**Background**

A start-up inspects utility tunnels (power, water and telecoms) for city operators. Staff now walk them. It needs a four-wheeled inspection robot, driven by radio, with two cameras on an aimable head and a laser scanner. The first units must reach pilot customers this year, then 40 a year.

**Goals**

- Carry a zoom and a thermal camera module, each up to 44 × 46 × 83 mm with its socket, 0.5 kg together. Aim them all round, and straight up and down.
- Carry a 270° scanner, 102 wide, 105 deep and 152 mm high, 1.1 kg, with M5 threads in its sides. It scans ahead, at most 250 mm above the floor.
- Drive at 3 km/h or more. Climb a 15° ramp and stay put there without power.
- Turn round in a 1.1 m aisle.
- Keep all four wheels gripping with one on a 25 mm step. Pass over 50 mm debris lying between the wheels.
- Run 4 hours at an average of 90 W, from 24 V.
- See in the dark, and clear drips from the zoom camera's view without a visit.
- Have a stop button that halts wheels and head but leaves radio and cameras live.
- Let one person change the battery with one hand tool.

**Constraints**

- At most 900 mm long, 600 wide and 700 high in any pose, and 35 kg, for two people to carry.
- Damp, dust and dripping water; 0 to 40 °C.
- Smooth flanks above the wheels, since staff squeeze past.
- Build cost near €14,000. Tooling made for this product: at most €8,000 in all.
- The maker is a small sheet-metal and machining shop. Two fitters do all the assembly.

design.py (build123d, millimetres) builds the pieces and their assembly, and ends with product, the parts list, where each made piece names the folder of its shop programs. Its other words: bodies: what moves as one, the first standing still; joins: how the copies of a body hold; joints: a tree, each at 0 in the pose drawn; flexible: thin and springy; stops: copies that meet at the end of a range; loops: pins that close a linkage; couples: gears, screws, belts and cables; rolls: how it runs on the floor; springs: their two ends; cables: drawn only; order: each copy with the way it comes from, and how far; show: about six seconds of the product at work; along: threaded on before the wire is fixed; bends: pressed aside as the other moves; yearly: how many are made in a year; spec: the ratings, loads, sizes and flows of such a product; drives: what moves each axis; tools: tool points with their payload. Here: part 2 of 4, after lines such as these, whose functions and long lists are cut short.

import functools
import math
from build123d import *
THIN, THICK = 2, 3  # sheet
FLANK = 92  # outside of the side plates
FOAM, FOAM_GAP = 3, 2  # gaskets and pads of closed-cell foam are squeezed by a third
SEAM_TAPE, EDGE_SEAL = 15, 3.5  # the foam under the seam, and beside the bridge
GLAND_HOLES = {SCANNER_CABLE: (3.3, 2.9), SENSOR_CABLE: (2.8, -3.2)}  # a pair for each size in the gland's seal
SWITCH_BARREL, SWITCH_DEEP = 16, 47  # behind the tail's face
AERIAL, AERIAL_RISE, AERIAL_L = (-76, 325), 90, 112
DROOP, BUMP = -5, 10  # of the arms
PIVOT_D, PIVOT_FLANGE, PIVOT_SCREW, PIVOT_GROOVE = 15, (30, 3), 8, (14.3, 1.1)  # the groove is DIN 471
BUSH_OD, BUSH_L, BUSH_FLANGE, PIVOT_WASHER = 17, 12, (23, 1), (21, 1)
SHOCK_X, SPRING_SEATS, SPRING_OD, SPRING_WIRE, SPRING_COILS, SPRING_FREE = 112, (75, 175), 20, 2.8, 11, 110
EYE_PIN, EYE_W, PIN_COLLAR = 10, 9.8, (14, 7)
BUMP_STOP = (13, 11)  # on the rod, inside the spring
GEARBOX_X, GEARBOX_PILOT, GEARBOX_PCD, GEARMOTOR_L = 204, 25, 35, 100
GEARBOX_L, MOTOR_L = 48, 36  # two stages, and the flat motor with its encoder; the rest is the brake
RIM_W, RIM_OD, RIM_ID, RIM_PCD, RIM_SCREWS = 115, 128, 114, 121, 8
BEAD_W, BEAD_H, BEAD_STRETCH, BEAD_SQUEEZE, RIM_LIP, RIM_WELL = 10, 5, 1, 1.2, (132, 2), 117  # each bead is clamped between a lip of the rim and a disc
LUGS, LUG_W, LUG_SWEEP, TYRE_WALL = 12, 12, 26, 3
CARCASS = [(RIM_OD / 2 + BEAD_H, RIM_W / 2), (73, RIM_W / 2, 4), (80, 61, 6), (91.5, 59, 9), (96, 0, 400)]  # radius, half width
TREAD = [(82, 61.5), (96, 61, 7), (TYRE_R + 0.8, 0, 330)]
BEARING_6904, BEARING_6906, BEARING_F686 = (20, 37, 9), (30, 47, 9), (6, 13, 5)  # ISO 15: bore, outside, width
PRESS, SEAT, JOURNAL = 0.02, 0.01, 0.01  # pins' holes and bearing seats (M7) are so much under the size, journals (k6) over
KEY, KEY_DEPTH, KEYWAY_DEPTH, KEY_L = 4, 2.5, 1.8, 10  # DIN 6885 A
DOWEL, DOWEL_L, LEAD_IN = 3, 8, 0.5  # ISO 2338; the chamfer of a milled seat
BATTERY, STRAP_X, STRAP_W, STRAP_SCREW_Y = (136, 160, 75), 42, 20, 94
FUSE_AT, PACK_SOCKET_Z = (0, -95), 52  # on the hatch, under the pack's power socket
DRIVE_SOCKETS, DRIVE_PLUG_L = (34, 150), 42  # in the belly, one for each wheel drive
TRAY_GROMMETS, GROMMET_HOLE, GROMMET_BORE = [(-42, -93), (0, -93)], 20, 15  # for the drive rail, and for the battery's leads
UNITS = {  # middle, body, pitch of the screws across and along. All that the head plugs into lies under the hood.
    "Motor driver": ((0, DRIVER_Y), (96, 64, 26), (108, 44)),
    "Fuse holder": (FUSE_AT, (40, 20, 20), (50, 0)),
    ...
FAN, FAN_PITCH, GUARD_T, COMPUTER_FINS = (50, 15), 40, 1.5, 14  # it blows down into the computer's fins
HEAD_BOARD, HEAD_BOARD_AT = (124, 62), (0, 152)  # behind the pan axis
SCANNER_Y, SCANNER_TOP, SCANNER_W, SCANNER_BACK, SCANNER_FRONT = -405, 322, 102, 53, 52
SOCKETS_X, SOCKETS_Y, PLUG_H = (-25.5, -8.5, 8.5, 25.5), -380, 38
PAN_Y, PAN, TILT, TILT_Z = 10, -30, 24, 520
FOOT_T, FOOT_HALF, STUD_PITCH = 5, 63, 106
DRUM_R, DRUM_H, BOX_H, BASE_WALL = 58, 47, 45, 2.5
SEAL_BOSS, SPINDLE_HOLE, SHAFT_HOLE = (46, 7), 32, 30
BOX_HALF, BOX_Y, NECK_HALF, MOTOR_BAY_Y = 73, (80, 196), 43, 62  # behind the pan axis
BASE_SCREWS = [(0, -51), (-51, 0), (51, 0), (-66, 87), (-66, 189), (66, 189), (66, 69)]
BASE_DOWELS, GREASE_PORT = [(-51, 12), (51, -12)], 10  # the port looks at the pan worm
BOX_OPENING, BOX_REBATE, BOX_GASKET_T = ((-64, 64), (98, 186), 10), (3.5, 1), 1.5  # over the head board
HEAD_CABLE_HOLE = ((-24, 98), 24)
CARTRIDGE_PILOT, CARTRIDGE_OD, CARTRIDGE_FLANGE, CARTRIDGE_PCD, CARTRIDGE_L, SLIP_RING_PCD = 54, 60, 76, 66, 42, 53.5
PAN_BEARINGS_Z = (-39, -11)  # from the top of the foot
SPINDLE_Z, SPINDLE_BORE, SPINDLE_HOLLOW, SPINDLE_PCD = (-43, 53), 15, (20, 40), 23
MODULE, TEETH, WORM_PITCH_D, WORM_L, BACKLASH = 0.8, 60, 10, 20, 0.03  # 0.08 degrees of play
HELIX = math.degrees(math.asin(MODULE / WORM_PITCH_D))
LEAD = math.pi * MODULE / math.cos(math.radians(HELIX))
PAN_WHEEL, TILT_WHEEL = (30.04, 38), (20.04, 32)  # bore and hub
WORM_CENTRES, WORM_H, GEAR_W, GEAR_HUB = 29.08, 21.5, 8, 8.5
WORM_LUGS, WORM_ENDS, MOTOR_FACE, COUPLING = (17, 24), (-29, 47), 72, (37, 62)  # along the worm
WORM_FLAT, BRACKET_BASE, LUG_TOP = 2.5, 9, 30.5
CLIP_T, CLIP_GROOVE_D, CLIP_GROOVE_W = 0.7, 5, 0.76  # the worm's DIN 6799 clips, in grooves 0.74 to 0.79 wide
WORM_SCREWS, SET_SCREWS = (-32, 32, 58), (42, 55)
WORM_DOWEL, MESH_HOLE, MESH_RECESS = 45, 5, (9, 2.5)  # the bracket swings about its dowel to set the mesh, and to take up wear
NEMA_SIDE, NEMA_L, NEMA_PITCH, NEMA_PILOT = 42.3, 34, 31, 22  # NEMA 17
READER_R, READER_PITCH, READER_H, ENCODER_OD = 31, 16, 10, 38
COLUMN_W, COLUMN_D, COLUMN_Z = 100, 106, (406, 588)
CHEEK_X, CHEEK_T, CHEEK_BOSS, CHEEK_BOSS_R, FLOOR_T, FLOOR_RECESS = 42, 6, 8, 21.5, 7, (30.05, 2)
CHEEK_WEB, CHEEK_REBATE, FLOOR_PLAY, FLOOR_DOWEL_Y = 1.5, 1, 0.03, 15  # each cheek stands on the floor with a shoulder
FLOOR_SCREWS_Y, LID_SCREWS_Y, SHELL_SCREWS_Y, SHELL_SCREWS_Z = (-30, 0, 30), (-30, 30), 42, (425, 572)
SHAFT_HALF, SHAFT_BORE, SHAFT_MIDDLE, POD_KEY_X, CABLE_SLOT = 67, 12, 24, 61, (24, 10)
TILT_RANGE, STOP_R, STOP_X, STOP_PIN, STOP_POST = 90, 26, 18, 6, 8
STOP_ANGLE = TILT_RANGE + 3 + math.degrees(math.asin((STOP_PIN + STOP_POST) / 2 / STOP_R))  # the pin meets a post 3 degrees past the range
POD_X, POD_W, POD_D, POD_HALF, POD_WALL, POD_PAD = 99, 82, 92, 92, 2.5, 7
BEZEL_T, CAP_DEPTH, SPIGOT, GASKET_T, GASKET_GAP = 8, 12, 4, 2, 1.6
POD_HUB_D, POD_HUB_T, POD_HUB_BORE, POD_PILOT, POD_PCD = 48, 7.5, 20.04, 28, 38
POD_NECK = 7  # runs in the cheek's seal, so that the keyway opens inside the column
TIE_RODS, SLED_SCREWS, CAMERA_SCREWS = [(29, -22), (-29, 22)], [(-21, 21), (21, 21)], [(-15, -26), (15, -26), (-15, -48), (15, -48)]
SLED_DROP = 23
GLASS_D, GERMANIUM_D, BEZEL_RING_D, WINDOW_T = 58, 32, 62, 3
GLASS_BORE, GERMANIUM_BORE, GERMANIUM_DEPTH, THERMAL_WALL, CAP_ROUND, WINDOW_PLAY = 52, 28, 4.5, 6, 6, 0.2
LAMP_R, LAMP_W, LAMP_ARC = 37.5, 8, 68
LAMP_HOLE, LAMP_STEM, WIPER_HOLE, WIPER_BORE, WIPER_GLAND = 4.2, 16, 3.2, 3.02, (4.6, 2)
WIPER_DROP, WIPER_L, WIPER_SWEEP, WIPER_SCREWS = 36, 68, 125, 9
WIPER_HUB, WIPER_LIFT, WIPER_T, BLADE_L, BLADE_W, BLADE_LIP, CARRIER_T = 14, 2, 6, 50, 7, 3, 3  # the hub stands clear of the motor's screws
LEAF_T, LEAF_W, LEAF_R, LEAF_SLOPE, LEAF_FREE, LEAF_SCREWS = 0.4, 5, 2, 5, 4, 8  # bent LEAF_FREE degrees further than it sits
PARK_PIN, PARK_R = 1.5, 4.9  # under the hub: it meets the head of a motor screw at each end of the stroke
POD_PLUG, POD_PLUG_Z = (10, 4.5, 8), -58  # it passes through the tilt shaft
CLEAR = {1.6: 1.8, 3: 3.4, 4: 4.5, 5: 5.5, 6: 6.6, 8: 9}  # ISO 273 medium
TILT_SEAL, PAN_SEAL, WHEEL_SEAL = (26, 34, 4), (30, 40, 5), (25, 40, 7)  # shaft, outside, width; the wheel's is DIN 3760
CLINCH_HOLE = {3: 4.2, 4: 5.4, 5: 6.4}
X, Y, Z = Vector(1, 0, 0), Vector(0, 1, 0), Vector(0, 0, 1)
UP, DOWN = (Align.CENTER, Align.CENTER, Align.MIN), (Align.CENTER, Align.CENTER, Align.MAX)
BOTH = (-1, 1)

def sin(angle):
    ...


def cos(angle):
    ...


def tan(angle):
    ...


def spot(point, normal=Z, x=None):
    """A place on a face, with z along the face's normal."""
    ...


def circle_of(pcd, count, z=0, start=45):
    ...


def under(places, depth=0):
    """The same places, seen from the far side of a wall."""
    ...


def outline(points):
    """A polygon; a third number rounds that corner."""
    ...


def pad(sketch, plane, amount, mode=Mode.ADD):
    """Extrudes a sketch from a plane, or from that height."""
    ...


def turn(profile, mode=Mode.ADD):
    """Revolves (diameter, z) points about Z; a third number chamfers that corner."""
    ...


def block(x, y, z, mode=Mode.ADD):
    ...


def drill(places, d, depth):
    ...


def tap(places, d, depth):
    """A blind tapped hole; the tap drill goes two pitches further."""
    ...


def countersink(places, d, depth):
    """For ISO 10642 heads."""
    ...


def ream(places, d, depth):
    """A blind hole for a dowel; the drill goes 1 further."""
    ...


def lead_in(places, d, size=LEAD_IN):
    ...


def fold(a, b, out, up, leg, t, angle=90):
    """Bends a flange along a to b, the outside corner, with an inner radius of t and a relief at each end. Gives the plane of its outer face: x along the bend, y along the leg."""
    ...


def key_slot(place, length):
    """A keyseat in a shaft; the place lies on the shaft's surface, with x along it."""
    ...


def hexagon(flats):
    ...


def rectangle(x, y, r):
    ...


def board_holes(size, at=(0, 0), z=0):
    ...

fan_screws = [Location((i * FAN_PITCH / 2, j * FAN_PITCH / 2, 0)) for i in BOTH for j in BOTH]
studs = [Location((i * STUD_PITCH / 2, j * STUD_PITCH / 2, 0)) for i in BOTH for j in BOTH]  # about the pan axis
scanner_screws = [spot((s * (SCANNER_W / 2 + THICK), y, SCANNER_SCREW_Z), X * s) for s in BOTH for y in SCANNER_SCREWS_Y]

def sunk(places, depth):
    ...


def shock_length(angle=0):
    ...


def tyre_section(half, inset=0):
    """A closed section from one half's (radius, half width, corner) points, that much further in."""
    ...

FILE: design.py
def make_tyre():
    with BuildPart() as lug:
        revolve(tyre_section(TREAD), Axis.Z)
        lean = [(LUG_SWEEP / 2, -7), (-LUG_SWEEP / 2, 56), (-LUG_SWEEP / 2, 64)]
        pad(outline([(y - LUG_W / 2, z) for y, z in lean] + [(y + LUG_W / 2, z + 4 * (z < 0)) for y, z in lean[::-1]]), Plane.YZ.offset(70), 40, Mode.INTERSECT)
    with BuildPart() as tyre:
        revolve(tyre_section(CARCASS), Axis.Z)
        other = mirror(lug.part, Plane.XY, mode=Mode.PRIVATE)
        add([side.transformed(rotate=(0, 0, (k + half) * 360 / LUGS - 7)) for k in range(LUGS) for side, half in ((lug.part, 0), (other, 0.5))])
        revolve(tyre_section(CARCASS, TYRE_WALL), Axis.Z, mode=Mode.SUBTRACT)
        bore, outside, inner, outer = RIM_OD - BEAD_STRETCH, RIM_OD + 2 * BEAD_H, RIM_W / 2 - BEAD_W, RIM_W / 2 + BEAD_SQUEEZE
        for s in BOTH:  # the beads, drawn into the rim and the discs that press them
            turn([(bore, s * inner), (outside, s * inner), (outside, s * outer), (bore, s * outer)])
    return tyre.part


def make_tyre_insert():
    """It fills the tyre, and bears on the rim from lip to lip."""
    bead, well = RIM_W / 2 - BEAD_W, RIM_W / 2 - BEAD_W - RIM_LIP[1]
    half = [(RIM_OD + 2 * BEAD_H, bead), (RIM_LIP[0], bead), (RIM_LIP[0], well), (RIM_WELL, well)]
    with BuildPart() as foam:
        revolve(tyre_section(CARCASS, TYRE_WALL), Axis.Z)
        turn(half + [(d, -z) for d, z in half[::-1]])
    return foam.part


def make_gearmotor():
    """Gearbox, flat brushless motor with its encoder, and brake, behind the face at z = 0."""
    motor, brake = -GEARBOX_L, -GEARBOX_L - MOTOR_L
    with BuildPart() as case:
        turn([(10.1, 2), (GEARBOX_PILOT, 2, 0.3), (GEARBOX_PILOT, 0), (42, 0, 0.5), (42, motor + 2), (40, motor + 2), (40, motor), (43, motor, 0.5), (43, brake, 0.5), (37, brake),
              (37, -GEARMOTOR_L, 1), (0, -GEARMOTOR_L), (0, -12), (10.1, -12)])
        drill(circle_of(GEARBOX_PCD, 4), 4, 8)
    return case.part


def make_gearmotor_shaft():
    with BuildPart() as shaft:
        turn([(0, -11.9), (9.98, -11.9), (9.98, 30, 0.5), (0, 30)])
        add(make_key(3 - PRESS, 16 - PRESS).moved(spot((3.2, 0, 19), X, Z)), mode=Mode.SUBTRACT)
    return shaft.part


def make_shock_pin():
    """Its screw clamps the collar to the plate or the arm, at z = 0, and leaves the eye free on the journal."""
    (collar, shoulder), bore = PIN_COLLAR, 6.2
    end = shoulder + EYE_W + 0.4
    with BuildPart() as pin:
        turn([(bore, 0), (collar, 0, 0.3), (collar, shoulder), (EYE_PIN - 0.05, shoulder), (EYE_PIN - 0.05, end, 0.3), (bore, end)])
    return pin.part


def shock_eye(z):
    with Locations(Location((0, 0, z), (0, 90, 0))):
        Cylinder(8, EYE_W)
        Cylinder(EYE_PIN / 2, EYE_W, mode=Mode.SUBTRACT)


PISTON = 110  # from the upper eye


def make_shock_body():
    top, bottom = PISTON + shock_length(BUMP) - shock_length(), PISTON + 5 + shock_length(DROOP) - shock_length()
    with BuildPart() as body:
        collar = SPRING_SEATS[0]  # threaded: it sets the ride height, and levels the scanner
        turn([(0, 6), (8, 6), (8, 12), (SPRING_OD, 15, 1), (SPRING_OD, collar - 6), (SPRING_OD + 3, collar - 6, 0.5), (SPRING_OD + 3, collar, 0.5), (14, collar), (14, 152, 1), (6.06, 152), (6.06, bottom), (11, bottom), (11, top), (0, top)])
        shock_eye(0)
    return body.part


def make_shock_rod():
    seat = SPRING_SEATS[1]
    with BuildPart() as rod:
        turn([(0, PISTON), (10.94, PISTON), (10.94, PISTON + 5), (6, PISTON + 5), (6, seat - 4), (5, seat - 4), (5, seat + 8, 0.5), (0, seat + 8)])
    return rod.part


def make_shock_eye():
    seat, eye = SPRING_SEATS[1], shock_length()
    with BuildPart() as end:
        turn([(5, seat - 4), (14, seat - 4, 0.5), (14, seat), (SPRING_OD, seat), (SPRING_OD, seat + 3), (9, seat + 8), (8, eye - 6), (0, eye - 6), (0, seat + 10), (5, seat + 10)])
        shock_eye(eye)
    return end.part


def make_bump_stop():
    """It grips the rod under the eye; the damper's body meets it at 6 degrees of bump."""
    (d, length), seat = BUMP_STOP, SPRING_SEATS[1] - 4
    with BuildPart() as bumper:
        turn([(5.9, seat), (d, seat), (d, seat - length, 1), (5.9, seat - length)])
    return bumper.part


def make_shock_spring():
    with BuildPart() as spring:
        length, bore = SPRING_SEATS[1] - SPRING_SEATS[0], SPRING_OD - 2 * SPRING_WIRE
        turn([(bore, 0), (SPRING_OD, 0), (SPRING_OD, length), (bore, length)])
    return spring.part


# ================================================================ head: base
def make_head_foot():
    """z = 0 is its top, the origin the pan axis."""
    corners = [(-FOOT_HALF, -FOOT_HALF, 8), (FOOT_HALF, -FOOT_HALF, 8), (FOOT_HALF, MOTOR_BAY_Y, 2), (BOX_HALF, MOTOR_BAY_Y, 4), (BOX_HALF, BOX_Y[1], 4),
               (-BOX_HALF, BOX_Y[1], 4), (-BOX_HALF, BOX_Y[0], 4), (-FOOT_HALF, BOX_Y[0], 2)]
    with BuildPart() as foot:
        pad(outline(corners), 0, -FOOT_T)
        drill([Location()], CARTRIDGE_PILOT, FOOT_T)
        drill(studs, CLEAR[6], FOOT_T)
        countersink(circle_of(CARTRIDGE_PCD, 4), 4, FOOT_T)
        worm_seat(FOOT_T)
        drill([Location(p) for p in BASE_DOWELS], DOWEL - PRESS, FOOT_T)
        countersink(under([Location(p) for p in BASE_SCREWS], FOOT_T), 3, FOOT_T)
        drill(reader_screws(180), 3, FOOT_T)
        drill(board_holes(HEAD_BOARD, HEAD_BOARD_AT), CLINCH_HOLE[3], FOOT_T)
        drill([Location(HEAD_CABLE_HOLE[0])], HEAD_CABLE_HOLE[1], FOOT_T)
        pad(rectangle((-48, 48), (128, 182), 10), 0, -FOOT_T, Mode.SUBTRACT)
    return foot.part


def base_plan(wall=0):
    """The outside, or the room inside, which leaves metal for the screws at its corners and on three flats."""
    half, neck, rear, boss = BOX_HALF - wall, NECK_HALF - wall, BOX_Y[1] - wall, 15 if wall else 0
    corner = lambda x, y, a, b: [(x + a[0] * boss, y + a[1] * boss, 5.5), (x + b[0] * boss, y + b[1] * boss, 5.5)] if wall else [(x, y, 4)]
    box = [(-neck, 0), (neck, 0), (neck, MOTOR_BAY_Y + wall, 2.5 if wall else 5.5), *corner(half, MOTOR_BAY_Y + wall, (-1, 0), (0, 1)), *corner(half, rear, (0, -1), (-1, 0)),
           *corner(-half, rear, (1, 0), (0, -1)), *corner(-half, BOX_Y[0] + wall, (0, 1), (1, 0)), (-neck, BOX_Y[0] + wall, 2.5 if wall else 5.5)]
    box, flat = outline(box), 46.5 if wall else DRUM_R + 1
    with BuildSketch(mode=Mode.PRIVATE) as plan:
        Circle(DRUM_R - wall)
        with Locations((0, 10)):
            Rectangle(2 * flat, 2 * flat + 20, mode=Mode.INTERSECT)
        if wall:
            fillet([v for v in plan.vertices() if v.Y], 5.5)
        add(box)
        if not wall:
            fillet([v for v in plan.vertices() if abs(abs(v.X) - neck) < 0.01 and v.Y < neck], 5.5)
    return plan.sketch


grease_port = spot((DRUM_R, 0, WORM_H), X)
box_lid_screws = [Location((*p, BOX_H + THIN)) for p in BASE_SCREWS[3:]]


def box_opening(grow=0):
    x, y, corner = BOX_OPENING
    return rectangle(*[(low - grow, high + grow) for low, high in (x, y)], corner + grow)


def make_head_base():
    """The drum, and behind it the box for the pan motor and the head board."""
    with BuildPart() as base:
        pad(base_plan(), 0, BOX_H)
        turn([(0, BOX_H), (2 * DRUM_R - 1, BOX_H), (2 * DRUM_R - 5, DRUM_H), (0, DRUM_H)])
        pad(base_plan(BASE_WALL), 0, BOX_H - THIN, Mode.SUBTRACT)
        with Locations((0, 0, DRUM_H)):
            Cylinder(SEAL_BOSS[0] / 2, SEAL_BOSS[1], align=DOWN)
        drill([Location((0, 0, DRUM_H))], SPINDLE_HOLE, SEAL_BOSS[1])
        drill([Location((0, 0, DRUM_H))], *PAN_SEAL[1:])
        lead_in([Location((0, 0, DRUM_H))], PAN_SEAL[1])
        tap(under([Location(p) for p in BASE_SCREWS]), 3, 9)
        ream(under([Location(p) for p in BASE_DOWELS]), DOWEL + PRESS, 4)
        drill([grease_port], GREASE_PORT, 14)
        pad(box_opening(), BOX_H, -THIN, Mode.SUBTRACT)
        pad(box_opening(BOX_REBATE[0]), BOX_H, -BOX_REBATE[1], Mode.SUBTRACT)
        tap(sunk(box_lid_screws, THIN), 3, 8)
    return base.part


def make_box_lid():
    bay = NECK_HALF + 6
    with BuildPart() as lid:
        pad(outline([(-BOX_HALF, BOX_Y[0], 4), (bay, BOX_Y[0], 4), (bay, MOTOR_BAY_Y, 2), (BOX_HALF, MOTOR_BAY_Y, 4), (BOX_HALF, BOX_Y[1], 4), (-BOX_HALF, BOX_Y[1], 4)]), BOX_H, THIN)
        drill(box_lid_screws, CLEAR[3], THIN)
    return lid.part


def make_box_gasket():
    with BuildPart() as gasket:
        pad(box_opening(BOX_REBATE[0] - 0.2), 0, BOX_GASKET_T)
        pad(box_opening(), 0, BOX_GASKET_T, Mode.SUBTRACT)
    return gasket.part


def make_pan_cartridge():
    """z = 0 is the top of the foot."""
    seat, width = BEARING_6906[1] - SEAT, BEARING_6906[2]
    low, high, end = *PAN_BEARINGS_Z, -FOOT_T - CARTRIDGE_L
    with BuildPart() as cartridge:
        turn([(seat, -0.5, 0.5), (CARTRIDGE_PILOT - 0.05, -0.5, 0.5), (CARTRIDGE_PILOT - 0.05, -FOOT_T), (CARTRIDGE_FLANGE, -FOOT_T, 0.5), (CARTRIDGE_FLANGE, -FOOT_T - 8, 0.5),
              (CARTRIDGE_OD, -FOOT_T - 8), (CARTRIDGE_OD, end, 0.5), (seat, end, 0.5), (seat, low + width), (43, low + width), (43, high), (seat, high)])
        drill(circle_of(CARTRIDGE_PCD, 4, -FOOT_T), 4, 8)
        tap(under(circle_of(SLIP_RING_PCD, 3, end, 0)), 3, 7)
    return cartridge.part


def make_pan_spacer():
    return make_ring(BEARING_6906[0] + 0.1, BEARING_6906[0] + 4, PAN_BEARINGS_Z[1] - PAN_BEARINGS_Z[0] - BEARING_6906[2])


GEAR_TOP, GEAR_KEY = WORM_H + GEAR_W / 2, WORM_H - GEAR_HUB / 2  # above the face that carries the worm bracket


def make_pan_spindle():
    (low, high), (bottom, top) = PAN_BEARINGS_Z, SPINDLE_Z
    collar, d, groove = high + BEARING_6906[2], BEARING_6906[0] + JOURNAL, 28.6
    with BuildPart() as spindle:
        turn([(SPINDLE_BORE, SPINDLE_HOLLOW[1] + 0.9), SPINDLE_HOLLOW, (SPINDLE_HOLLOW[0], bottom, 0.5), (d, bottom, 0.8), (d, low - 1.6), (groove, low - 1.6), (groove, low), (d, low), (d, collar), (34, collar), (34, 1), (d, 1),
              (d, GEAR_TOP), (groove, GEAR_TOP), (groove, GEAR_TOP + 1.6), (d, GEAR_TOP + 1.6), (d, top, 0.6), (SPINDLE_BORE, top, 0.5)])
        key_slot(spot((15, 0, GEAR_KEY), X, Z), KEY_L)
        tap(circle_of(SPINDLE_PCD, 6, top, 0), 3, 7)
    return spindle.part


# ================================================================ head: the worm drive, alike for pan and tilt
def worm_screws():
    return [Location((WORM_CENTRES, y, 0)) for y in WORM_SCREWS]


worm_dowel = Location((WORM_CENTRES, WORM_DOWEL, 0))


def worm_seat(thickness):
    """In the plate under z = 0: the bracket's dowel, and holes that leave its screws 0.5 each way."""
    drill([worm_dowel], DOWEL - PRESS, thickness)
    drill(worm_screws(), MESH_HOLE, thickness)
    drill(under(worm_screws(), thickness), *MESH_RECESS)


def reader_screws(angle, z=0):
    return [Location((0, 0, z), (0, 0, angle)) * Location((READER_R, s * READER_PITCH / 2, 0)) for s in BOTH]


def nema_screws(z=0):
    return [Location((i * NEMA_PITCH / 2, j * NEMA_PITCH / 2, z)) for i in BOTH for j in BOTH]


WORM_CLIP = WORM_LUGS[1] + 1.4  # the inner rings' outer faces
WORM_AXIS = spot((0, 0, WORM_H), Y, -X)  # in the bracket
MOTOR_PLATE = 4
WORM_ROOT, WORM_TIP = WORM_PITCH_D / 2 - 1.25 * MODULE, WORM_PITCH_D / 2 + MODULE
WHEEL_PITCH_R = MODULE * TEETH / cos(HELIX) / 2


def half_gap(r):
    return LEAD / 4 + (r - WORM_PITCH_D / 2) * tan(20)


def make_worm():
    root, tip = WORM_ROOT, WORM_TIP
    far = WORM_CLIP + CLIP_T  # the groove's wall that takes the thrust
    near = far - CLIP_GROOVE_W
    with BuildPart() as worm:
        side = lambda s, end: [(7.6, s * WORM_L / 2), (7.6, s * WORM_LUGS[0]), (6, s * WORM_LUGS[0]), (6, s * near), (CLIP_GROOVE_D, s * near), (CLIP_GROOVE_D, s * far), (6, s * far), (6, end, 0.4), (0, end)]
        turn([(2 * tip, -WORM_L / 2), (2 * tip, WORM_L / 2), *side(1, WORM_ENDS[1]), *side(-1, WORM_ENDS[0])[::-1]])
        gap = Plane.XZ * outline([(root, -half_gap(root)), (tip + 0.2, -half_gap(tip + 0.2)), (tip + 0.2, half_gap(tip + 0.2)), (root, half_gap(root))])
        groove = sweep(gap, Edge.make_helix(LEAD, LEAD, tip), is_frenet=True, mode=Mode.PRIVATE)
        for k in range(-5, 5):
            add(groove.moved(Location((0, 0, k * LEAD))), mode=Mode.SUBTRACT)
        block((-4, 4), (WORM_FLAT, 4), (COUPLING[0], WORM_ENDS[1]), Mode.SUBTRACT)
    return worm.part


def gear_teeth():
    """The involute outline of the worm wheel, with a tooth on +x."""
    pitch = WHEEL_PITCH_R
    base, tip, root = pitch * cos(20), pitch + MODULE, pitch - 1.25 * MODULE
    involute = lambda r: math.tan(math.acos(base / r)) - math.acos(base / r)
    half = lambda r: math.degrees((LEAD / 2 - BACKLASH) / 2 / pitch + involute(pitch) - involute(r))
    at = lambda r, angle: (r * cos(angle), r * sin(angle))
    edges = []
    for k in range(TEETH):
        middle, step = k * 360 / TEETH, 360 / TEETH
        edges += [Edge.make_three_point_arc(*[at(r, middle - half(r)) for r in (root, pitch, tip)]), Edge.make_line(at(tip, middle - half(tip)), at(tip, middle + half(tip))),
                  Edge.make_three_point_arc(*[at(r, middle + half(r)) for r in (tip, pitch, root)]), Edge.make_line(at(root, middle + half(root)), at(root, middle + step - half(root)))]
    return Wire(edges)


def make_worm_wheel(bore, hub):
    """Hobbed straight across without a throat, then lapped in on its worm and greased"""
    twist = math.degrees(GEAR_W / 2 * sin(HELIX) / (MODULE * TEETH / 2))
    teeth = gear_teeth()
    with BuildPart() as wheel:
        add(Solid.make_loft([teeth.moved(Location((0, 0, s * GEAR_W / 2), (0, 0, s * twist))) for s in BOTH], ruled=True))
        low = -GEAR_W / 2 - GEAR_HUB
        turn([(0, low), (hub, low, 0.4), (hub, 0), (0, 0)])
        turn([(0, low), (bore + 0.8, low), (bore, low + 0.4), (bore, GEAR_W / 2 - 0.4), (bore + 0.8, GEAR_W / 2), (0, GEAR_W / 2)], Mode.SUBTRACT)
        block((0, bore / 2 + KEYWAY_DEPTH), (-KEY / 2, KEY / 2), (low, GEAR_W / 2), Mode.SUBTRACT)
    return wheel.part


def make_pan_wheel():
    return make_worm_wheel(*PAN_WHEEL)


def make_tilt_wheel():
    return make_worm_wheel(*TILT_WHEEL)


def make_worm_bracket():
    plate = (MOTOR_FACE - MOTOR_PLATE, MOTOR_FACE)
    with BuildPart() as bracket:
        block((-9, 9), (WORM_SCREWS[0] - 5, MOTOR_FACE), (0, BRACKET_BASE))
        drill([Location((-WORM_CENTRES, 0, BRACKET_BASE))], 2 * CHEEK_BOSS_R + 2, BRACKET_BASE)
        for s in BOTH:
            block((-9, 9), [s * y for y in WORM_LUGS], (0, LUG_TOP))
        block((-20, 20), plate, (0, WORM_H + 20))
        fillet([e for e in bracket.edges().filter_by(Axis.Z) if abs(abs(e.center().X) - 9) < 0.01 and abs(e.center().Y - plate[0]) < 0.01], 5.5)
        drill([WORM_AXIS * Location((0, 0, WORM_LUGS[1]))], BEARING_F686[1] - SEAT, 2 * WORM_LUGS[1])
        face = WORM_AXIS * Location((0, 0, MOTOR_FACE))
        drill([face], NEMA_PILOT + 0.1, MOTOR_PLATE)
        drill([face * p for p in nema_screws()], CLEAR[3], MOTOR_PLATE)
        drill([Location((0, y, BRACKET_BASE)) for y in WORM_SCREWS], 4, BRACKET_BASE)
        drill([Location((0, WORM_DOWEL, BRACKET_BASE))], DOWEL + PRESS, BRACKET_BASE)
        lead_in([WORM_AXIS * Location((0, 0, WORM_LUGS[1])), *under([WORM_AXIS], WORM_LUGS[1])], BEARING_F686[1] - SEAT, 0.3)
    return bracket.part


def make_stepper():
    with BuildPart() as case:
        for z, length, corner in ((0, 8, 4.5), (-8, NEMA_L - 17, 6), (9 - NEMA_L, 9, 4.5)):
            with BuildSketch(Plane.XY.offset(z)) as section:
                Rectangle(NEMA_SIDE, NEMA_SIDE)
                chamfer(section.vertices(), corner)
            extrude(amount=-length)
        Cylinder(NEMA_PILOT / 2, 2, align=UP)
        block((-NEMA_SIDE / 2 - 5, 0), (-8, 8), (2 - NEMA_L, 9 - NEMA_L))  # socket
        drill([Location((0, 0, 2))], 5.1, 10)
        drill(nema_screws(), 3, 4.5)
    return case.part


def make_motor_shaft(d, length, flat, facing=Y):
    with BuildPart() as shaft:
        turn([(0, -7.9), (d, -7.9), (d, length, 0.3), (0, length)])
        with Locations(spot(facing * (d / 2 - 0.5) + Z * length, facing, Z)):
            Box(2 * flat, d, d, align=UP, mode=Mode.SUBTRACT)
    return shaft.part


def make_coupling():
    (start, end), middle = COUPLING, WORM_ENDS[1] + 0.5
    with BuildPart() as coupling:
        turn([(6.02, start, 0.3), (16, start, 0.5), (16, end, 0.5), (5.02, end, 0.3), (5.02, middle), (6.02, middle)])
        drill([spot((0, 8, z), Y) for z in SET_SCREWS], 3, 8)
    return coupling.part


def make_encoder_reader():
    with BuildPart() as reader:
        pad(rectangle((16, READER_R + 4.5), (-12, 12), 2), 0, READER_H)
        Cylinder(ENCODER_OD / 2 + 0.4, READER_H, align=UP, mode=Mode.SUBTRACT)
        drill(reader_screws(0, READER_H), CLEAR[3], READER_H)
    return reader.part


# ================================================================ head: column. Its pieces have the tilt axis as origin.
COLUMN_LOW, COLUMN_HIGH = COLUMN_Z[0] - TILT_Z, COLUMN_Z[1] - THIN - TILT_Z
FRAME_HALF = COLUMN_D / 2 - THIN
DRIVE_CHEEK = spot((-CHEEK_X, 0, 0), X, -Y)  # x to the worm, y down, z into the column
PLAIN_CHEEK = Location((0, 0, 0), (0, 0, 180)) * DRIVE_CHEEK
floor_screws = [spot((s * (CHEEK_X + CHEEK_T), y, COLUMN_LOW + FLOOR_T / 2), X * s) for s in BOTH for y in FLOOR_SCREWS_Y]
floor_dowels = [spot((s * (CHEEK_X + CHEEK_T), s * FLOOR_DOWEL_Y, COLUMN_LOW + FLOOR_T / 2), X * s) for s in BOTH]
FLOOR_HALF = CHEEK_X + CHEEK_REBATE - FLOOR_PLAY
lid_screws = [Location((s * (CHEEK_X + CHEEK_T / 2), y, COLUMN_HIGH + THIN)) for s in BOTH for y in LID_SCREWS_Y]
shell_screws = [spot((s * COLUMN_W / 2, j * SHELL_SCREWS_Y, z - TILT_Z), X * s) for s in BOTH for j in BOTH for z in SHELL_SCREWS_Z]
CHEEK_POCKETS = [((-36, 17), (42, 102)), ((-36, 19), (-54, -28))]
stop_posts = [Location((s * STOP_R * sin(STOP_ANGLE), -STOP_R * cos(STOP_ANGLE), 0)) for s in BOTH]


def make_column_floor():
    """z = 0 is its underside."""
    with BuildPart() as floor:
        block((-FLOOR_HALF, FLOOR_HALF), (-FRAME_HALF + 0.2, FRAME_HALF - 0.2), (0, FLOOR_T))
        chamfer(floor.edges().group_by(Axis.Z)[-1], 0.4)
        drill(under([Location()]), *FLOOR_RECESS)
        lead_in(under([Location()]), FLOOR_RECESS[0], 0.3)
        drill([Location((0, 0, FLOOR_T))], SPINDLE_BORE, FLOOR_T)
        countersink(circle_of(SPINDLE_PCD, 6, FLOOR_T, 0), 3, FLOOR_T)
        edge = lambda places: [Location((0, 0, -COLUMN_LOW)) * p for p in sunk(places, CHEEK_X + CHEEK_T - FLOOR_HALF)]
        tap(edge(floor_screws), 3, 8)
        ream(edge(floor_dowels), DOWEL + PRESS, 4)
    return floor.part


def cheek_blank():
    """Closed but for the shaft's seal; z = 0 is its inner face."""
    local = lambda places: [DRIVE_CHEEK.inverse() * p for p in places]
    half, outside = FRAME_HALF - 2, under([Location()], CHEEK_T)
    with BuildPart() as cheek:
        pad(rectangle((-half, half), (-COLUMN_HIGH, -COLUMN_LOW), 1), 0, -CHEEK_T)
        Cylinder(CHEEK_BOSS_R, CHEEK_BOSS, align=UP)
        drill([Location((0, 0, CHEEK_BOSS))], BEARING_6904[1] - SEAT, BEARING_6904[2])
        drill(outside, SHAFT_HOLE, CHEEK_T)
        drill(outside, *TILT_SEAL[1:])
        lead_in([Location((0, 0, CHEEK_BOSS))], BEARING_6904[1] - SEAT)
        lead_in(outside, TILT_SEAL[1])
        block((-half, half), (-COLUMN_LOW - FLOOR_T, -COLUMN_LOW), (-CHEEK_REBATE, 0), Mode.SUBTRACT)
        drill(local(floor_dowels[:1]), DOWEL - PRESS, CHEEK_T)
        for x, y in CHEEK_POCKETS:
            pad(rectangle(x, y, 8), 0, CHEEK_WEB - CHEEK_T, Mode.SUBTRACT)
        countersink(local(floor_screws[:3]), 3, CHEEK_T)
        drill(local(sunk(shell_screws[:4], THIN)), 3, CHEEK_T)
        tap(local(sunk(lid_screws[:2], THIN)), 3, 7)
    return cheek.part


def make_drive_cheek():
    with BuildPart() as cheek:
        add(cheek_blank())
        worm_seat(CHEEK_T)
    return cheek.part


def make_plain_cheek():
    with BuildPart() as cheek:
        add(cheek_blank())
        drill(reader_screws(90), 3, CHEEK_T)
        drill(stop_posts, STOP_POST - PRESS, CHEEK_T)
    return cheek.part


def make_column_shell():
    """The front half; turned round it is the rear half."""
    half, front = COLUMN_W / 2, -COLUMN_D / 2
    with BuildPart() as shell:
        block((-half, half), (front, front + THIN), (COLUMN_LOW, COLUMN_HIGH))
        for s in BOTH:
            fold((s * half, front, COLUMN_LOW), (s * half, front, COLUMN_HIGH), X * s, Y, COLUMN_D / 2 - 0.2, THIN)
        drill([spot((s * half, 0, 0), X * s) for s in BOTH], TILT_SEAL[0] + 3, THIN)
        drill(shell_screws, CLEAR[3], THIN)
    return shell.part


def make_column_lid():
    with BuildPart() as lid:
        pad(rectangle((-COLUMN_W / 2, COLUMN_W / 2), (-COLUMN_D / 2, COLUMN_D / 2), 2 * THIN), COLUMN_HIGH, THIN)
        drill(lid_screws, CLEAR[3], THIN)
    return lid.part


def make_tilt_shaft():
    """Along z; +x carries the keys and points forward, +y is down."""
    wheel, bearing, d = GEAR_TOP - CHEEK_X, CHEEK_X - CHEEK_BOSS, BEARING_6904[0] + JOURNAL
    with BuildPart() as shaft:
        turn([(SHAFT_BORE, -SHAFT_HALF, 0.5), (d, -SHAFT_HALF, 0.8), (d, wheel), (SHAFT_MIDDLE, wheel, 0.3), (SHAFT_MIDDLE, bearing, 0.3), (d, bearing), (d, SHAFT_HALF, 0.8), (SHAFT_BORE, SHAFT_HALF, 0.5)])
        for z in (-POD_KEY_X, GEAR_KEY - CHEEK_X, POD_KEY_X):
            key_slot(spot((10, 0, z), X, Z), KEY_L)
        with BuildSketch(Plane.YZ.offset(-SHAFT_MIDDLE / 2)):
            SlotOverall(*CABLE_SLOT, rotation=90)  # the cables leave here
        extrude(amount=SHAFT_MIDDLE / 2, mode=Mode.SUBTRACT)
        drill([spot((0, -SHAFT_MIDDLE / 2, STOP_X), -Y)], STOP_PIN - PRESS, SHAFT_MIDDLE / 2)
    return shaft.part


# ================================================================ head: pods. z looks forward, y is up.
TUBE_ENDS = (CAP_DEPTH + GASKET_GAP - POD_HALF, POD_HALF - BEZEL_T - GASKET_GAP)
BEZEL_BACK, BEZEL_CHAMFER = -BEZEL_T - SPIGOT, 1
TIE_ROD_L = 2 * POD_HALF - BEZEL_T - CAP_DEPTH - 2 * SPIGOT
POD_PORT = spot((-POD_W / 2, 0, 0), -X, Z)  # where the hub meets the tube


def pod_section(inset=0, left=None, right=None):
    """A circle with two flats."""
    left, right = [POD_W / 2 - (inset if flat is None else flat) for flat in (left, right)]
    with BuildSketch(mode=Mode.PRIVATE) as section:
        Circle(POD_D / 2 - inset)
        with Locations(((right - left) / 2, 0)):
            Rectangle(left + right, POD_D, mode=Mode.INTERSECT)
    return section.sketch

def pod_spigot(play=0.2):
    return pod_section(POD_WALL + play, POD_PAD + play, POD_PAD + play)


def make_pod_tube():
    with BuildPart() as tube:
        pad(pod_section(), TUBE_ENDS[0], TUBE_ENDS[1] - TUBE_ENDS[0])
        pad(pod_section(POD_WALL, left=POD_PAD), -POD_HALF, 2 * POD_HALF, Mode.SUBTRACT)
        drill([POD_PORT], POD_PILOT, POD_PAD)
        drill([POD_PORT * p for p in circle_of(POD_PCD, 4)], 4, POD_PAD)
    return tube.part


def make_pod_gasket():
    with BuildPart() as gasket:
        pad(pod_section(0.3), -GASKET_T / 2, GASKET_T)
        pad(pod_spigot(0), -GASKET_T / 2, GASKET_T, Mode.SUBTRACT)
    return gasket.part


def make_pod_hub():
    """z = 0 bears on the pod."""
    tip, end, neck = SHAFT_HALF - (POD_X - POD_W / 2), -POD_HUB_T - POD_NECK, TILT_SEAL[0]
    with BuildPart() as hub:
        turn([(POD_HUB_BORE, end, 0.4), (neck, end, 0.5), (neck, -POD_HUB_T), (POD_HUB_D, -POD_HUB_T, 0.5), (POD_HUB_D, 0, 0.3), (POD_PILOT - 0.05, 0), (POD_PILOT - 0.05, tip, 0.5), (POD_HUB_BORE, tip, 0.3)])
        block((0, POD_HUB_BORE / 2 + KEYWAY_DEPTH), (-KEY / 2, KEY / 2), (end, tip), Mode.SUBTRACT)
        countersink(under(circle_of(POD_PCD, 4), POD_HUB_T), 4, POD_HUB_T)
        drill([spot((-POD_HUB_D / 2, 0, -POD_HUB_T / 2), -X)], 4, POD_HUB_D / 2 - 8)
    return hub.part


def make_pod_cap():
    """z = 0 is the outside; the spigot points along +z."""
    with BuildPart() as cap:
        pad(pod_section(), 0, CAP_DEPTH)
        fillet(cap.edges().group_by(Axis.Z)[0], CAP_ROUND)
        pad(pod_spigot(), CAP_DEPTH, SPIGOT)
        with BuildSketch(Plane.XY.offset(THICK)):
            add(pod_spigot(2.5))
            with Locations(*TIE_RODS):
                Circle(5, mode=Mode.SUBTRACT)
            offset(amount=-5.5)
            offset(amount=5.5)
        extrude(amount=CAP_DEPTH + SPIGOT, mode=Mode.SUBTRACT)
        countersink(under([Location(p) for p in TIE_RODS]), 3, CAP_DEPTH + SPIGOT)
    return cap.part


def bezel_blank():
    """z = 0 is the front."""
    with BuildPart() as bezel:
        pad(pod_section(), 0, -BEZEL_T)
        chamfer(bezel.edges().group_by(Axis.Z)[-1], BEZEL_CHAMFER)
        pad(pod_spigot(), -BEZEL_T, -SPIGOT)
        tap(under([Location(p) for p in TIE_RODS + SLED_SCREWS], -BEZEL_BACK), 3, 7)
    return bezel.part


def lamp_shape(play=0):
    with BuildSketch(mode=Mode.PRIVATE) as shape:
        SlotArc(Edge.make_circle(LAMP_R, start_angle=90 - LAMP_ARC / 2, end_angle=90 + LAMP_ARC / 2), LAMP_W + 2 * play)
    return shape.sketch


wiper_screws = [Location((s * WIPER_SCREWS / 2, -WIPER_DROP, 0)) for s in BOTH]


def make_camera_bezel():
    with BuildPart() as bezel:
        add(bezel_blank())
        seat = GLASS_D + WINDOW_PLAY
        turn([(0, 0), (BEZEL_RING_D, 0), (seat, (seat - BEZEL_RING_D) / 2), (seat, -WINDOW_T), (GLASS_BORE, -WINDOW_T), (GLASS_BORE, BEZEL_BACK), (0, BEZEL_BACK)], Mode.SUBTRACT)
        pad(lamp_shape(0.1), 0, -WINDOW_T, Mode.SUBTRACT)
        drill([Location((0, LAMP_R, 0))], LAMP_HOLE, -BEZEL_BACK)
        pad(rectangle((-8, 8), (-WIPER_DROP - 5.2, -WIPER_DROP + 5.2), 2.8), -WINDOW_T, BEZEL_BACK, Mode.SUBTRACT)
        drill([Location((0, -WIPER_DROP, 0))], WIPER_HOLE, WINDOW_T)
        drill(under([Location((0, -WIPER_DROP, 0))], WINDOW_T), *WIPER_GLAND)
        drill(wiper_screws, CLEAR[1.6], WINDOW_T)
    return bezel.part


def make_thermal_bezel():
    with BuildPart() as bezel:
        add(bezel_blank())
        seat = GERMANIUM_D + WINDOW_PLAY
        turn([(0, 0), (seat + 2 * BEZEL_CHAMFER, 0), (seat, -BEZEL_CHAMFER), (seat, -GERMANIUM_DEPTH), (GERMANIUM_BORE, -GERMANIUM_DEPTH), (GERMANIUM_BORE, -THERMAL_WALL), (GLASS_BORE, -THERMAL_WALL),
              (GLASS_BORE, BEZEL_BACK), (0, BEZEL_BACK)], Mode.SUBTRACT)
        turn([(BEZEL_RING_D - 2 * BEZEL_CHAMFER, 0), (BEZEL_RING_D, -BEZEL_CHAMFER), (BEZEL_RING_D + 2 * BEZEL_CHAMFER, 0)], Mode.SUBTRACT)
    return bezel.part


camera_screws = [spot((x, -SLED_DROP - THIN, z), -Y) for x, z in CAMERA_SCREWS]


def make_camera_sled():
    """z = 0 bears on the bezel."""
    low = -SLED_DROP - THIN
    with BuildPart() as sled:
        pad(outline([(-25, low - THIN), (25, low - THIN), (25, 26, 3), (-25, 26, 3)]), 0, -THIN)
        block((-25, 25), (low - THIN, low + THIN), (0, -THIN), Mode.SUBTRACT)
        fold((-25, low, 0), (25, low, 0), -Y, -Z, 56, THIN)
        drill([Location()], 35, THIN)
        drill([Location(p) for p in SLED_SCREWS] + camera_screws, CLEAR[3], THIN)
    return sled.part


def make_camera(lens, length):
    """In the sled's coordinates."""
    with BuildPart() as camera:
        pad(rectangle((-22, 22), (-SLED_DROP, SLED_DROP), 2), -18, 18 - length)
        turn([(0, -18), (33, -18), (33, -6), (lens, -6), (lens, 5, 0.6), (lens - 4, 5), (lens - 8, 2.5), (lens - 10, 2.5), (lens / 3, 4), (0, 4)])
        drill(sunk(camera_screws, THIN), 3, 6)
        block((-8, 8), (-6, 6), (-length, -length - 4))  # socket
    return camera.part


def make_lamp():
    with BuildPart() as lamp:
        pad(lamp_shape(), 0, -WINDOW_T)
        with Locations((0, LAMP_R, 0)):
            Cylinder(2, LAMP_STEM, align=DOWN)  # its lead leaves through this threaded stem
    return lamp.part


def make_wiper_motor():
    with BuildPart() as case:
        pad(rectangle((-6, 6), (-5, 5), 1), 0, -9)
        turn([(0, -9), (12, -9), (12, -25), (9, -25), (9, -27), (12, -27), (12, -31), (0, -31)])
        for s in BOTH:
            block((-7, 7), (s * 5, s * 7), (0, -31), Mode.SUBTRACT)
        turn([(3.06, 0), (4, 0), (4, 0.6), (3.06, 0.6)])
        drill([Location()], 3.06, 8)
        drill([Location((s * WIPER_SCREWS / 2, 0, 0)) for s in BOTH], 1.6, 2.5)
    return case.part


# The wiper's pieces have its shaft as origin and the glass at z = 0; parked, they point along -x.
HUB_TOP, BLADE_X, CARRIER_TOP = WIPER_LIFT + WIPER_T, BLADE_L / 2 - WIPER_L, BLADE_LIP + CARRIER_T
hub_screws = [Location((s * LEAF_SCREWS / 2, 0, HUB_TOP + LEAF_T)) for s in BOTH]
blade_screw = Location((BLADE_X, 0, CARRIER_TOP + LEAF_T))
hub_set_screw = spot((0, WIPER_HUB / 2, WIPER_LIFT + WIPER_T / 2), Y)
park_pin = Location((PARK_R * sin(WIPER_SWEEP / 2), -PARK_R * cos(WIPER_SWEEP / 2), 0))


def make_wiper_hub():
    with BuildPart() as hub:
        turn([(WIPER_BORE, WIPER_LIFT), (WIPER_HUB, WIPER_LIFT, 0.3), (WIPER_HUB, HUB_TOP, 0.3), (WIPER_BORE, HUB_TOP)])
        drill(sunk(hub_screws, LEAF_T), 1.6, WIPER_T)
        drill([park_pin * Location((0, 0, HUB_TOP))], PARK_PIN - PRESS, WIPER_T)
        drill([hub_set_screw], 3, WIPER_HUB / 2 - 0.5)
    return hub.part


def make_wiper_arm():
    """A leaf spring of 0.3 N/mm. Its bend at the hub is 4 degrees deeper when free, so it presses the blade on with 0.8 N: 0.035 N m of friction on dry glass."""
    high, low, knee = HUB_TOP + LEAF_T / 2, CARRIER_TOP + LEAF_T / 2, -WIPER_HUB / 2 - 2
    with BuildPart() as arm:
        with BuildSketch(Plane.XZ):
            with BuildLine():
                FilletPolyline((WIPER_HUB / 2 - 0.5, high), (knee, high), (knee - (high - low) / tan(LEAF_SLOPE), low), (BLADE_X - 5, low), radius=LEAF_R + LEAF_T / 2)
            trace(line_width=LEAF_T)
        extrude(amount=LEAF_W / 2, both=True)
        drill([*hub_screws, blade_screw], CLEAR[1.6], LEAF_T)
    return arm.part


def make_blade_carrier():
    """The arm lies between its two ribs."""
    with BuildPart() as carrier:
        pad(rectangle((-WIPER_L, BLADE_L - WIPER_L), (-BLADE_W / 2, BLADE_W / 2), 1), BLADE_LIP, CARRIER_T + LEAF_T)
        block((-WIPER_L, 0), (-LEAF_W / 2 - 0.1, LEAF_W / 2 + 0.1), (CARRIER_TOP, HUB_TOP), Mode.SUBTRACT)
        drill(sunk([blade_screw], LEAF_T), 1.6, CARRIER_T)
    return carrier.part


def make_wiper_blade():
    """The lip leans over on its neck; it is drawn 0.1 into the glass."""
    half = [(2, BLADE_LIP), (2, BLADE_LIP - 0.5), (0.25, BLADE_LIP - 0.5), (0.25, BLADE_LIP - 1.2), (0.9, BLADE_LIP - 1.2), (0.2, -0.1)]
    with BuildPart() as blade:
        pad(outline(half + [(-y, z) for y, z in half[::-1]]), Plane.YZ.offset(-WIPER_L), BLADE_L)
    return blade.part


# ================================================================ bought parts, modelled simply to their sizes
def hex_socket(flats, top, depth):
    pad(hexagon(flats), top, -depth, Mode.SUBTRACT)


def shank(d, length):
    return [(d, -length, 0.1 * d), (0, -length)]


def make_cap_screw(d, length):  # ISO 4762
    head, key = {1.6: (3, 1.5), 3: (5.5, 2.5), 4: (7, 3), 5: (8.5, 4)}[d]
    with BuildPart() as screw:
        turn([(0, d), (head, d, 0.08 * d), (head, 0), (d, 0), *shank(d, length)])
        hex_socket(key, d, 0.5 * d)
    return screw.part


def make_button_screw(d, length):  # ISO 7380
    head, key = {3: (5.7, 2), 4: (7.6, 2.5), 5: (9.5, 3), 6: (10.5, 4), 8: (14, 5)}[d]
    high = 0.55 * d
    with BuildPart() as screw:
        with BuildSketch(Plane.XZ):
            with BuildLine():
                Polyline((0.42 * d, high), (0, high), (0, -length), (0.4 * d, -length), (d / 2, 0.1 * d - length), (d / 2, 0), (head / 2, 0), (head / 2, 0.15 * high))
                RadiusArc((head / 2, 0.15 * high), (0.42 * d, high), -1.1 * d)
            make_face()
        revolve(axis=Axis.Z)
        hex_socket(key, high, 0.35 * d)
    return screw.part


def make_countersunk_screw(d, length):  # ISO 10642
    with BuildPart() as screw:
        turn([(0, 0), (2.24 * d, 0), (d, -0.62 * d), *shank(d, length)])
        hex_socket({3: 2, 4: 2.5}[d], 0, 0.38 * d)
    return screw.part


def make_set_screw(d, length):  # ISO 4026
    with BuildPart() as screw:
        turn([(0, 0), (d, 0), *shank(d, length)])
        hex_socket(d / 2, 0, 0.45 * d)
    return screw.part


def make_eye_bolt():  # M6, with the head of DIN 580
    with BuildPart() as bolt:
        turn([(0, 6), (15, 6), (20, 0), (6, 0), *shank(6, 13)])
        with Locations(Location((0, 0, 18.2), (90, 0, 0))):
            Torus(14, 4)
    return bolt.part


def make_nut(d, flats, high):
    with BuildPart() as nut:
        pad(hexagon(flats), 0, high)
        turn([(d, 0), (flats, 0), (1.2 * flats, 0.06 * flats), (1.2 * flats, high - 0.06 * flats), (flats, high), (d, high)], Mode.INTERSECT)
    return nut.part


def make_ring(bore, outside, high):
    with BuildPart() as ring:
        turn([(bore, 0), (outside, 0), (outside, high), (bore, high)])
    return ring.part


def make_o_ring(groove, bore, cord):
    """Midway between the two diameters that squeeze it."""
    with BuildPart() as ring:
        Torus((groove + bore) / 4, cord / 2)
    return ring.part


def make_clinch_nut(d):
    body, high = {3: (6.3, 1.5), 4: (7.9, 2), 5: (8.7, 2)}[d]
    with BuildPart() as nut:
        turn([(d, -0.9), (CLINCH_HOLE[d], -0.9), (CLINCH_HOLE[d], 0), (body, 0), (body, high), (d, high)])
    return nut.part


def make_pin(d, length):
    with BuildPart() as pin:
        turn([(0, 0), (d, 0, 0.1 * d), (d, length, 0.1 * d), (0, length)])
    return pin.part


def make_key(width, length):  # DIN 6885 A, standing on z = 0
    with BuildPart() as key:
        with BuildSketch():
            SlotOverall(length, width)
        extrude(amount=width)
    return key.part


def make_e_clip(groove, outside, thick, gap):  # DIN 6799
    with BuildPart() as clip:
        turn([(groove, 0), (outside, 0), (outside, thick), (groove, thick)])
        block((0, outside), (-gap / 2, gap / 2), (0, thick), Mode.SUBTRACT)
    return clip.part


def make_circlip(groove, thick, lug, back, gap):  # DIN 471
    inner, across = groove / 2, gap / 2 + 2
    down = math.sqrt((inner + lug - 2) ** 2 - across**2)
    with BuildPart() as clip:
        with BuildSketch() as flat:
            with Locations((0, 0.2 * back)):
                Circle(inner + 0.8 * back)
            with Locations((-across, -0.6 * inner), (across, -0.6 * inner)):
                Rectangle(4, inner + lug, align=(Align.CENTER, Align.MAX))
            Circle(inner + lug, mode=Mode.INTERSECT)
            Circle(inner, mode=Mode.SUBTRACT)
            Rectangle(gap, inner + 2 * lug, align=(Align.CENTER, Align.MAX), mode=Mode.SUBTRACT)
            fillet(flat.vertices(), 0.15 * back)
            with Locations((-across, -down), (across, -down)):
                Circle(1, mode=Mode.SUBTRACT)
        extrude(amount=thick)
    return clip.part


def make_cable_tie(d):
    """Drawn tight round two cables that lie side by side along z."""
    with BuildPart() as tie:
        with BuildSketch():
            SlotOverall(2 * d + 2, d + 2)
            with Locations((-d / 2, -d / 2 - 1.8)):
                Rectangle(4.5, 3.6)
            SlotOverall(2 * d, d, mode=Mode.SUBTRACT)
        extrude(amount=1.25, both=True)
    return tie.part


def make_inner_race(size, proud=0):
    bore, outside, width = size
    race = bore + 0.32 * (outside - bore)
    with BuildPart() as ring:
        turn([(bore, -proud, 0.3), (race, -proud), (race, width + proud), (bore, width + proud, 0.3)])
    return ring.part


def make_outer_race(size, flange=0):
    """With the balls and the seals."""
    bore, outside, width = size
    race, seal = bore + 0.32 * (outside - bore) + 0.06, outside - 0.28 * (outside - bore)
    rim = [(outside, width - 1), (flange, width - 1), (flange, width)] if flange else [(outside, width, 0.3)]
    with BuildPart() as ring:
        turn([(race, 0.3), (seal, 0.3), (seal, 0), (outside, 0, 0.3), *rim, (seal, width), (seal, width - 0.3), (race, width - 0.3)])
    return ring.part


def make_shaft_seal(shaft, outside, width):
    """z = 0 is the air side. Lip and rubber case are drawn into what they press on."""
    d = lambda f: shaft + f * (outside - shaft)
    with BuildPart() as seal:
        turn([(d(0.2), 0), (outside + 0.1, 0, 0.3), (outside + 0.1, width, 0.3), (d(0.75), width), (d(0.75), 0.3 * width), (d(0.42), 0.3 * width), (d(0.42), 0.92 * width), (d(0.22), 0.92 * width), (shaft - 0.4, 0.72 * width), (d(0.2), 0.3 * width)])
    return seal.part


def make_flanged_bush():
    """z = 0 lies under the flange."""
    with BuildPart() as bush:
        bore, (flange, thick) = PIVOT_D + 0.04, BUSH_FLANGE
        turn([(bore, thick), (flange, thick), (flange, 0), (BUSH_OD + 0.04, 0), (BUSH_OD + 0.04, thick - BUSH_L, 0.5), (bore, thick - BUSH_L)])
    return bush.part


def make_standoff(d, flats, length, male=0):
    with BuildPart() as standoff:
        pad(hexagon(flats), 0, length)
        drill([Location((0, 0, length))], d, 12)
        if male:
            turn([(0, 0), (d, 0), *shank(d, male)])
        else:
            drill(under([Location()]), d, 12)
    return standoff.part


def make_rubber_buffer():
    with BuildPart() as buffer:
        turn([(0, 10.5), (4, 10.5), (4, 15), (15, 15), (15, 0), (4, 0), *shank(4, 10)])
    return buffer.part


def make_grommet():
    with BuildPart() as grommet:
        hole, bore = GROMMET_HOLE, GROMMET_BORE
        turn([(bore, 2), (hole + 4, 2, 0.8), (hole + 4, 0), (hole, 0), (hole, -THIN), (hole + 2.5, -THIN), (hole + 1, -THIN - 2), (bore, -THIN - 2)])
    return grommet.part


def make_cable_bush():
    with BuildPart() as bush:
        turn([(13.4, 1, 0.5), (18, 1), (18, 0), (SPINDLE_BORE + 0.04, 0), (SPINDLE_BORE + 0.04, -4.5, 0.3), (13.4, -4.5)])
    return bush.part


def make_gland(thread, bore, flats, high, below):
    with BuildPart() as gland:
        pad(hexagon(flats), 0, 3.5)
        pad(hexagon(flats), 7, high - 13)
        turn([(0, high), (flats, high, 2.5), (flats, 7), (thread, 7), (thread, -below, 0.6), (0, -below)])
        drill([Location((0, 0, high))], bore, high + below)
    return gland.part


def make_hood_gland():
    """Its seal grips each of the two scanner cables and the two sensor cables all round."""
    with BuildPart() as gland:
        add(make_gland(20, 15, 24, 24, 9))
        with BuildSketch(Plane.XY.offset(4)):
            Circle(8)
            for d, (x, y) in GLAND_HOLES.items():
                with Locations((-x, y), (x, y)):
                    Circle(d / 2, mode=Mode.SUBTRACT)
        extrude(amount=8)
    return gland.part


def make_window(d):
    with BuildPart() as window:
        turn([(0, 0), (d, 0, 0.2), (d, WINDOW_T, 0.2), (0, WINDOW_T)])
    return window.part


def make_battery():
    with BuildPart() as pack:
        Box(*BATTERY, align=UP)
        fillet(pack.edges().filter_by(Axis.Z), 6)
        for s in BOTH:
            block((-14, 14), (0, s * (BATTERY[1] / 2 + 1)), (PACK_SOCKET_Z - 7, PACK_SOCKET_Z + 7))  # power socket in front, charge socket behind
    return pack.part


def make_battery_pad():
    with BuildPart() as foam:
        Box(STRAP_W, 140, FOAM, align=UP)
    return foam.part


def make_seam_tape():
    """On the bridge's lip, under the edges of both deck and hood."""
    with BuildPart() as foam:
        block((-FLANK, FLANK), (-SEAM_TAPE, 0), (0, FOAM))
    return foam.part


def make_unit(name, fins=0):
    """A boxed unit on its mounting plate, with its terminal strips on top."""
    _, (width, length, high), (across, along) = UNITS[name]
    with BuildPart() as unit:
        pad(rectangle((-across / 2 - 4.5, across / 2 + 4.5), (-length / 2, length / 2), 2), 0, THIN)
        pad(rectangle((-width / 2, width / 2), (-length / 2, length / 2), 2), 0, high - 4)
        strips = [s * (length / 2 - 7) for s in BOTH] if length > 30 else [0]
        for y in strips:
            block((3 - width / 2, width / 2 - 3), (y - 5, y + 5), (high - 4, high))
        for k in range(fins):
            x = (k - (fins - 1) / 2) * (width - 8) / (fins - 1)
            block((x - 1, x + 1), (strips[0] + 8, strips[1] - 8), (high - 4, high))
        drill([Location((i * across / 2, j * along / 2, THIN)) for i in BOTH for j in (BOTH if along else (0,))], CLEAR[3], THIN)
    return unit.part


COMPUTER_TOP = UNITS["Computer"][1][2]


def make_computer():
    """Its fins run across, and four posts among them carry the fan."""
    _, (width, length, high), _ = UNITS["Computer"]
    with BuildPart() as computer:
        add(make_unit("Computer"))
        block((-width / 2, width / 2), (15 - length / 2, length / 2 - 15), (high - COMPUTER_FINS, high), Mode.SUBTRACT)
        for y in range(-25, 26, 5):
            block((-width / 2, width / 2), (y - 0.75, y + 0.75), (high - COMPUTER_FINS, high))
        with Locations(*sunk(fan_screws, -high)):
            Cylinder(3.5, COMPUTER_FINS, align=DOWN)
        drill(sunk(fan_screws, -high), 3, 11)
    return computer.part


def make_fan():
    """It blows toward -z. Frame and impeller are one piece"""
    side, deep = FAN
    with BuildPart() as fan:
        pad(rectangle((-side / 2, side / 2), (-side / 2, side / 2), 4), 0, deep)
        drill([Location((0, 0, deep))], side - 3, deep)
        Cylinder(side / 4, deep, align=UP)
        with PolarLocations(0.35 * side, 3, 90):
            Box(side / 4 + 1, 3, 2, align=UP)
        with Locations((0, 0, 0.55 * deep)), PolarLocations(0.33 * side, 7):
            Box(side / 5 + 1, 11, 1, rotation=(45, 0, 0))
        drill(sunk(fan_screws, -deep), 4.3, deep)
    return fan.part


def make_fan_guard():
    """Rings on two diagonal bars."""
    with BuildPart() as guard:
        with BuildSketch():
            for r in (24, 17, 10):
                Circle(r)
                Circle(r - GUARD_T, mode=Mode.SUBTRACT)
            for s in BOTH:
                Rectangle(FAN_PITCH / cos(45), GUARD_T, rotation=45 * s)
            with Locations(*fan_screws):
                Circle(3.5)
                Circle(CLEAR[3] / 2, mode=Mode.SUBTRACT)
        extrude(amount=GUARD_T)
    return guard.part


def make_panel_part(thread, below, front):
    """A switch, socket or sensor with a threaded barrel behind the panel."""
    with BuildPart() as part:
        turn([*front, (thread, 0), (thread, -below, 0.6), (0, -below)])
    return part.part


def make_operator(front):
    """A 22 mm operator, with a lug for the panel's notch and a flat for its contact block."""
    with BuildPart() as operator:
        add(make_panel_part(22, SWITCH_BARREL, front))
        block((-1.5, 1.5), (10, 12.6), (0, -1.8))
        block((-11, 11), (8, 11), (-8, -SWITCH_BARREL), Mode.SUBTRACT)
    return operator.part


def make_stop_button():
    return make_operator([(0, 39), (30, 39, 6), (30, 20), (18, 20), (18, 11), (29.5, 11, 1), (29.5, 0)])


def make_main_switch():
    with BuildPart() as switch:
        add(make_operator([(0, 10), (29, 10, 1.5), (29, 0)]))
        pad(rectangle((-3.5, 3.5), (-12, 12), 2), 10, 12)
    return switch.part


def make_contacts(width, height):
    """The block that clips on an operator, behind its nut."""
    with BuildPart() as contacts:
        pad(rectangle((-width / 2, width / 2), (-height / 2, height / 2), 2), -8, 8 - SWITCH_DEEP)
        drill([Location((0, 0, -8))], 22, SWITCH_BARREL - 8)
        block((-11, 11), (8, 11), (-8, -SWITCH_BARREL))
    return contacts.part


def make_charge_socket():
    return make_panel_part(16, 14, [(0, 2), (12.4, 2), (12.4, 8), (16, 8, 0.5), (16, 2), (19, 2), (19, 0)])


def make_charge_cap():
    with BuildPart() as cap:
        turn([(16, 2), (19, 2, 0.5), (19, 10, 1), (0, 10), (0, 8), (16, 8)])
    return cap.part


def make_drive_socket():
    return make_panel_part(16, 10, [(0, 3), (13, 3), (13, 11), (16, 11, 0.5), (16, 3), (20, 3, 0.5), (20, 0)])


def make_drive_plug():
    """On its socket's origin; the coupling nut is drawn with it"""
    with BuildPart() as plug:
        turn([(0, 3.5), (12.8, 3.5, 0.4), (12.8, 11), (16, 11), (16, 4), (19, 4, 0.5), (19, 17, 0.5), (16, 17), (16, 32), (11, DRIVE_PLUG_L), (0, DRIVE_PLUG_L)])
    return plug.part


def make_pod_socket():
    """z = 0 is its mouth; a rib keys the plug."""
    wide, thick, long = POD_PLUG
    with BuildPart() as socket:
        block((-wide / 2 - 1, wide / 2 + 1), (-thick / 2 - 1, thick / 2 + 1), (-long, 0))
        add(make_pod_plug(), mode=Mode.SUBTRACT)
    return socket.part


def make_pod_plug():
    wide, thick, long = POD_PLUG
    with BuildPart() as plug:
        Box(wide, thick, long)
        block((1, 2), (thick / 2 - 0.6, thick / 2), (-long / 2, long / 2), Mode.SUBTRACT)
    return plug.part


def make_range_sensor():
    return make_panel_part(12, 18, [(0, 3.4), (14, 3.4), (14, 4), (19, 4, 1), (19, 0)])


def make_aerial():
    with BuildPart() as aerial:
        add(make_panel_part(6.35, 9, [(0, 21), (10, 21, 2), (10, 0)]))
        with Locations(spot((0, 0, 16), (-cos(AERIAL_RISE), -sin(AERIAL_RISE), 0))):
            Cone(4, 2.5, AERIAL_L, align=UP)
    return aerial.part


def scanner_plan(inset=0):
    half, front = SCANNER_W / 2 - inset, inset - SCANNER_FRONT
    return outline([(-half, front, 40 - inset), (half, front, 40 - inset), (half, SCANNER_BACK - inset, 20 - inset), (-half, SCANNER_BACK - inset, 20 - inset)])


SCANNER = Location((0, SCANNER_Y, SCANNER_TOP))
sockets = [Location((x, SOCKETS_Y, SCANNER_TOP)) for x in SOCKETS_X]
scanner_threads = [SCANNER.inverse() * p for p in sunk(scanner_screws, THICK)]
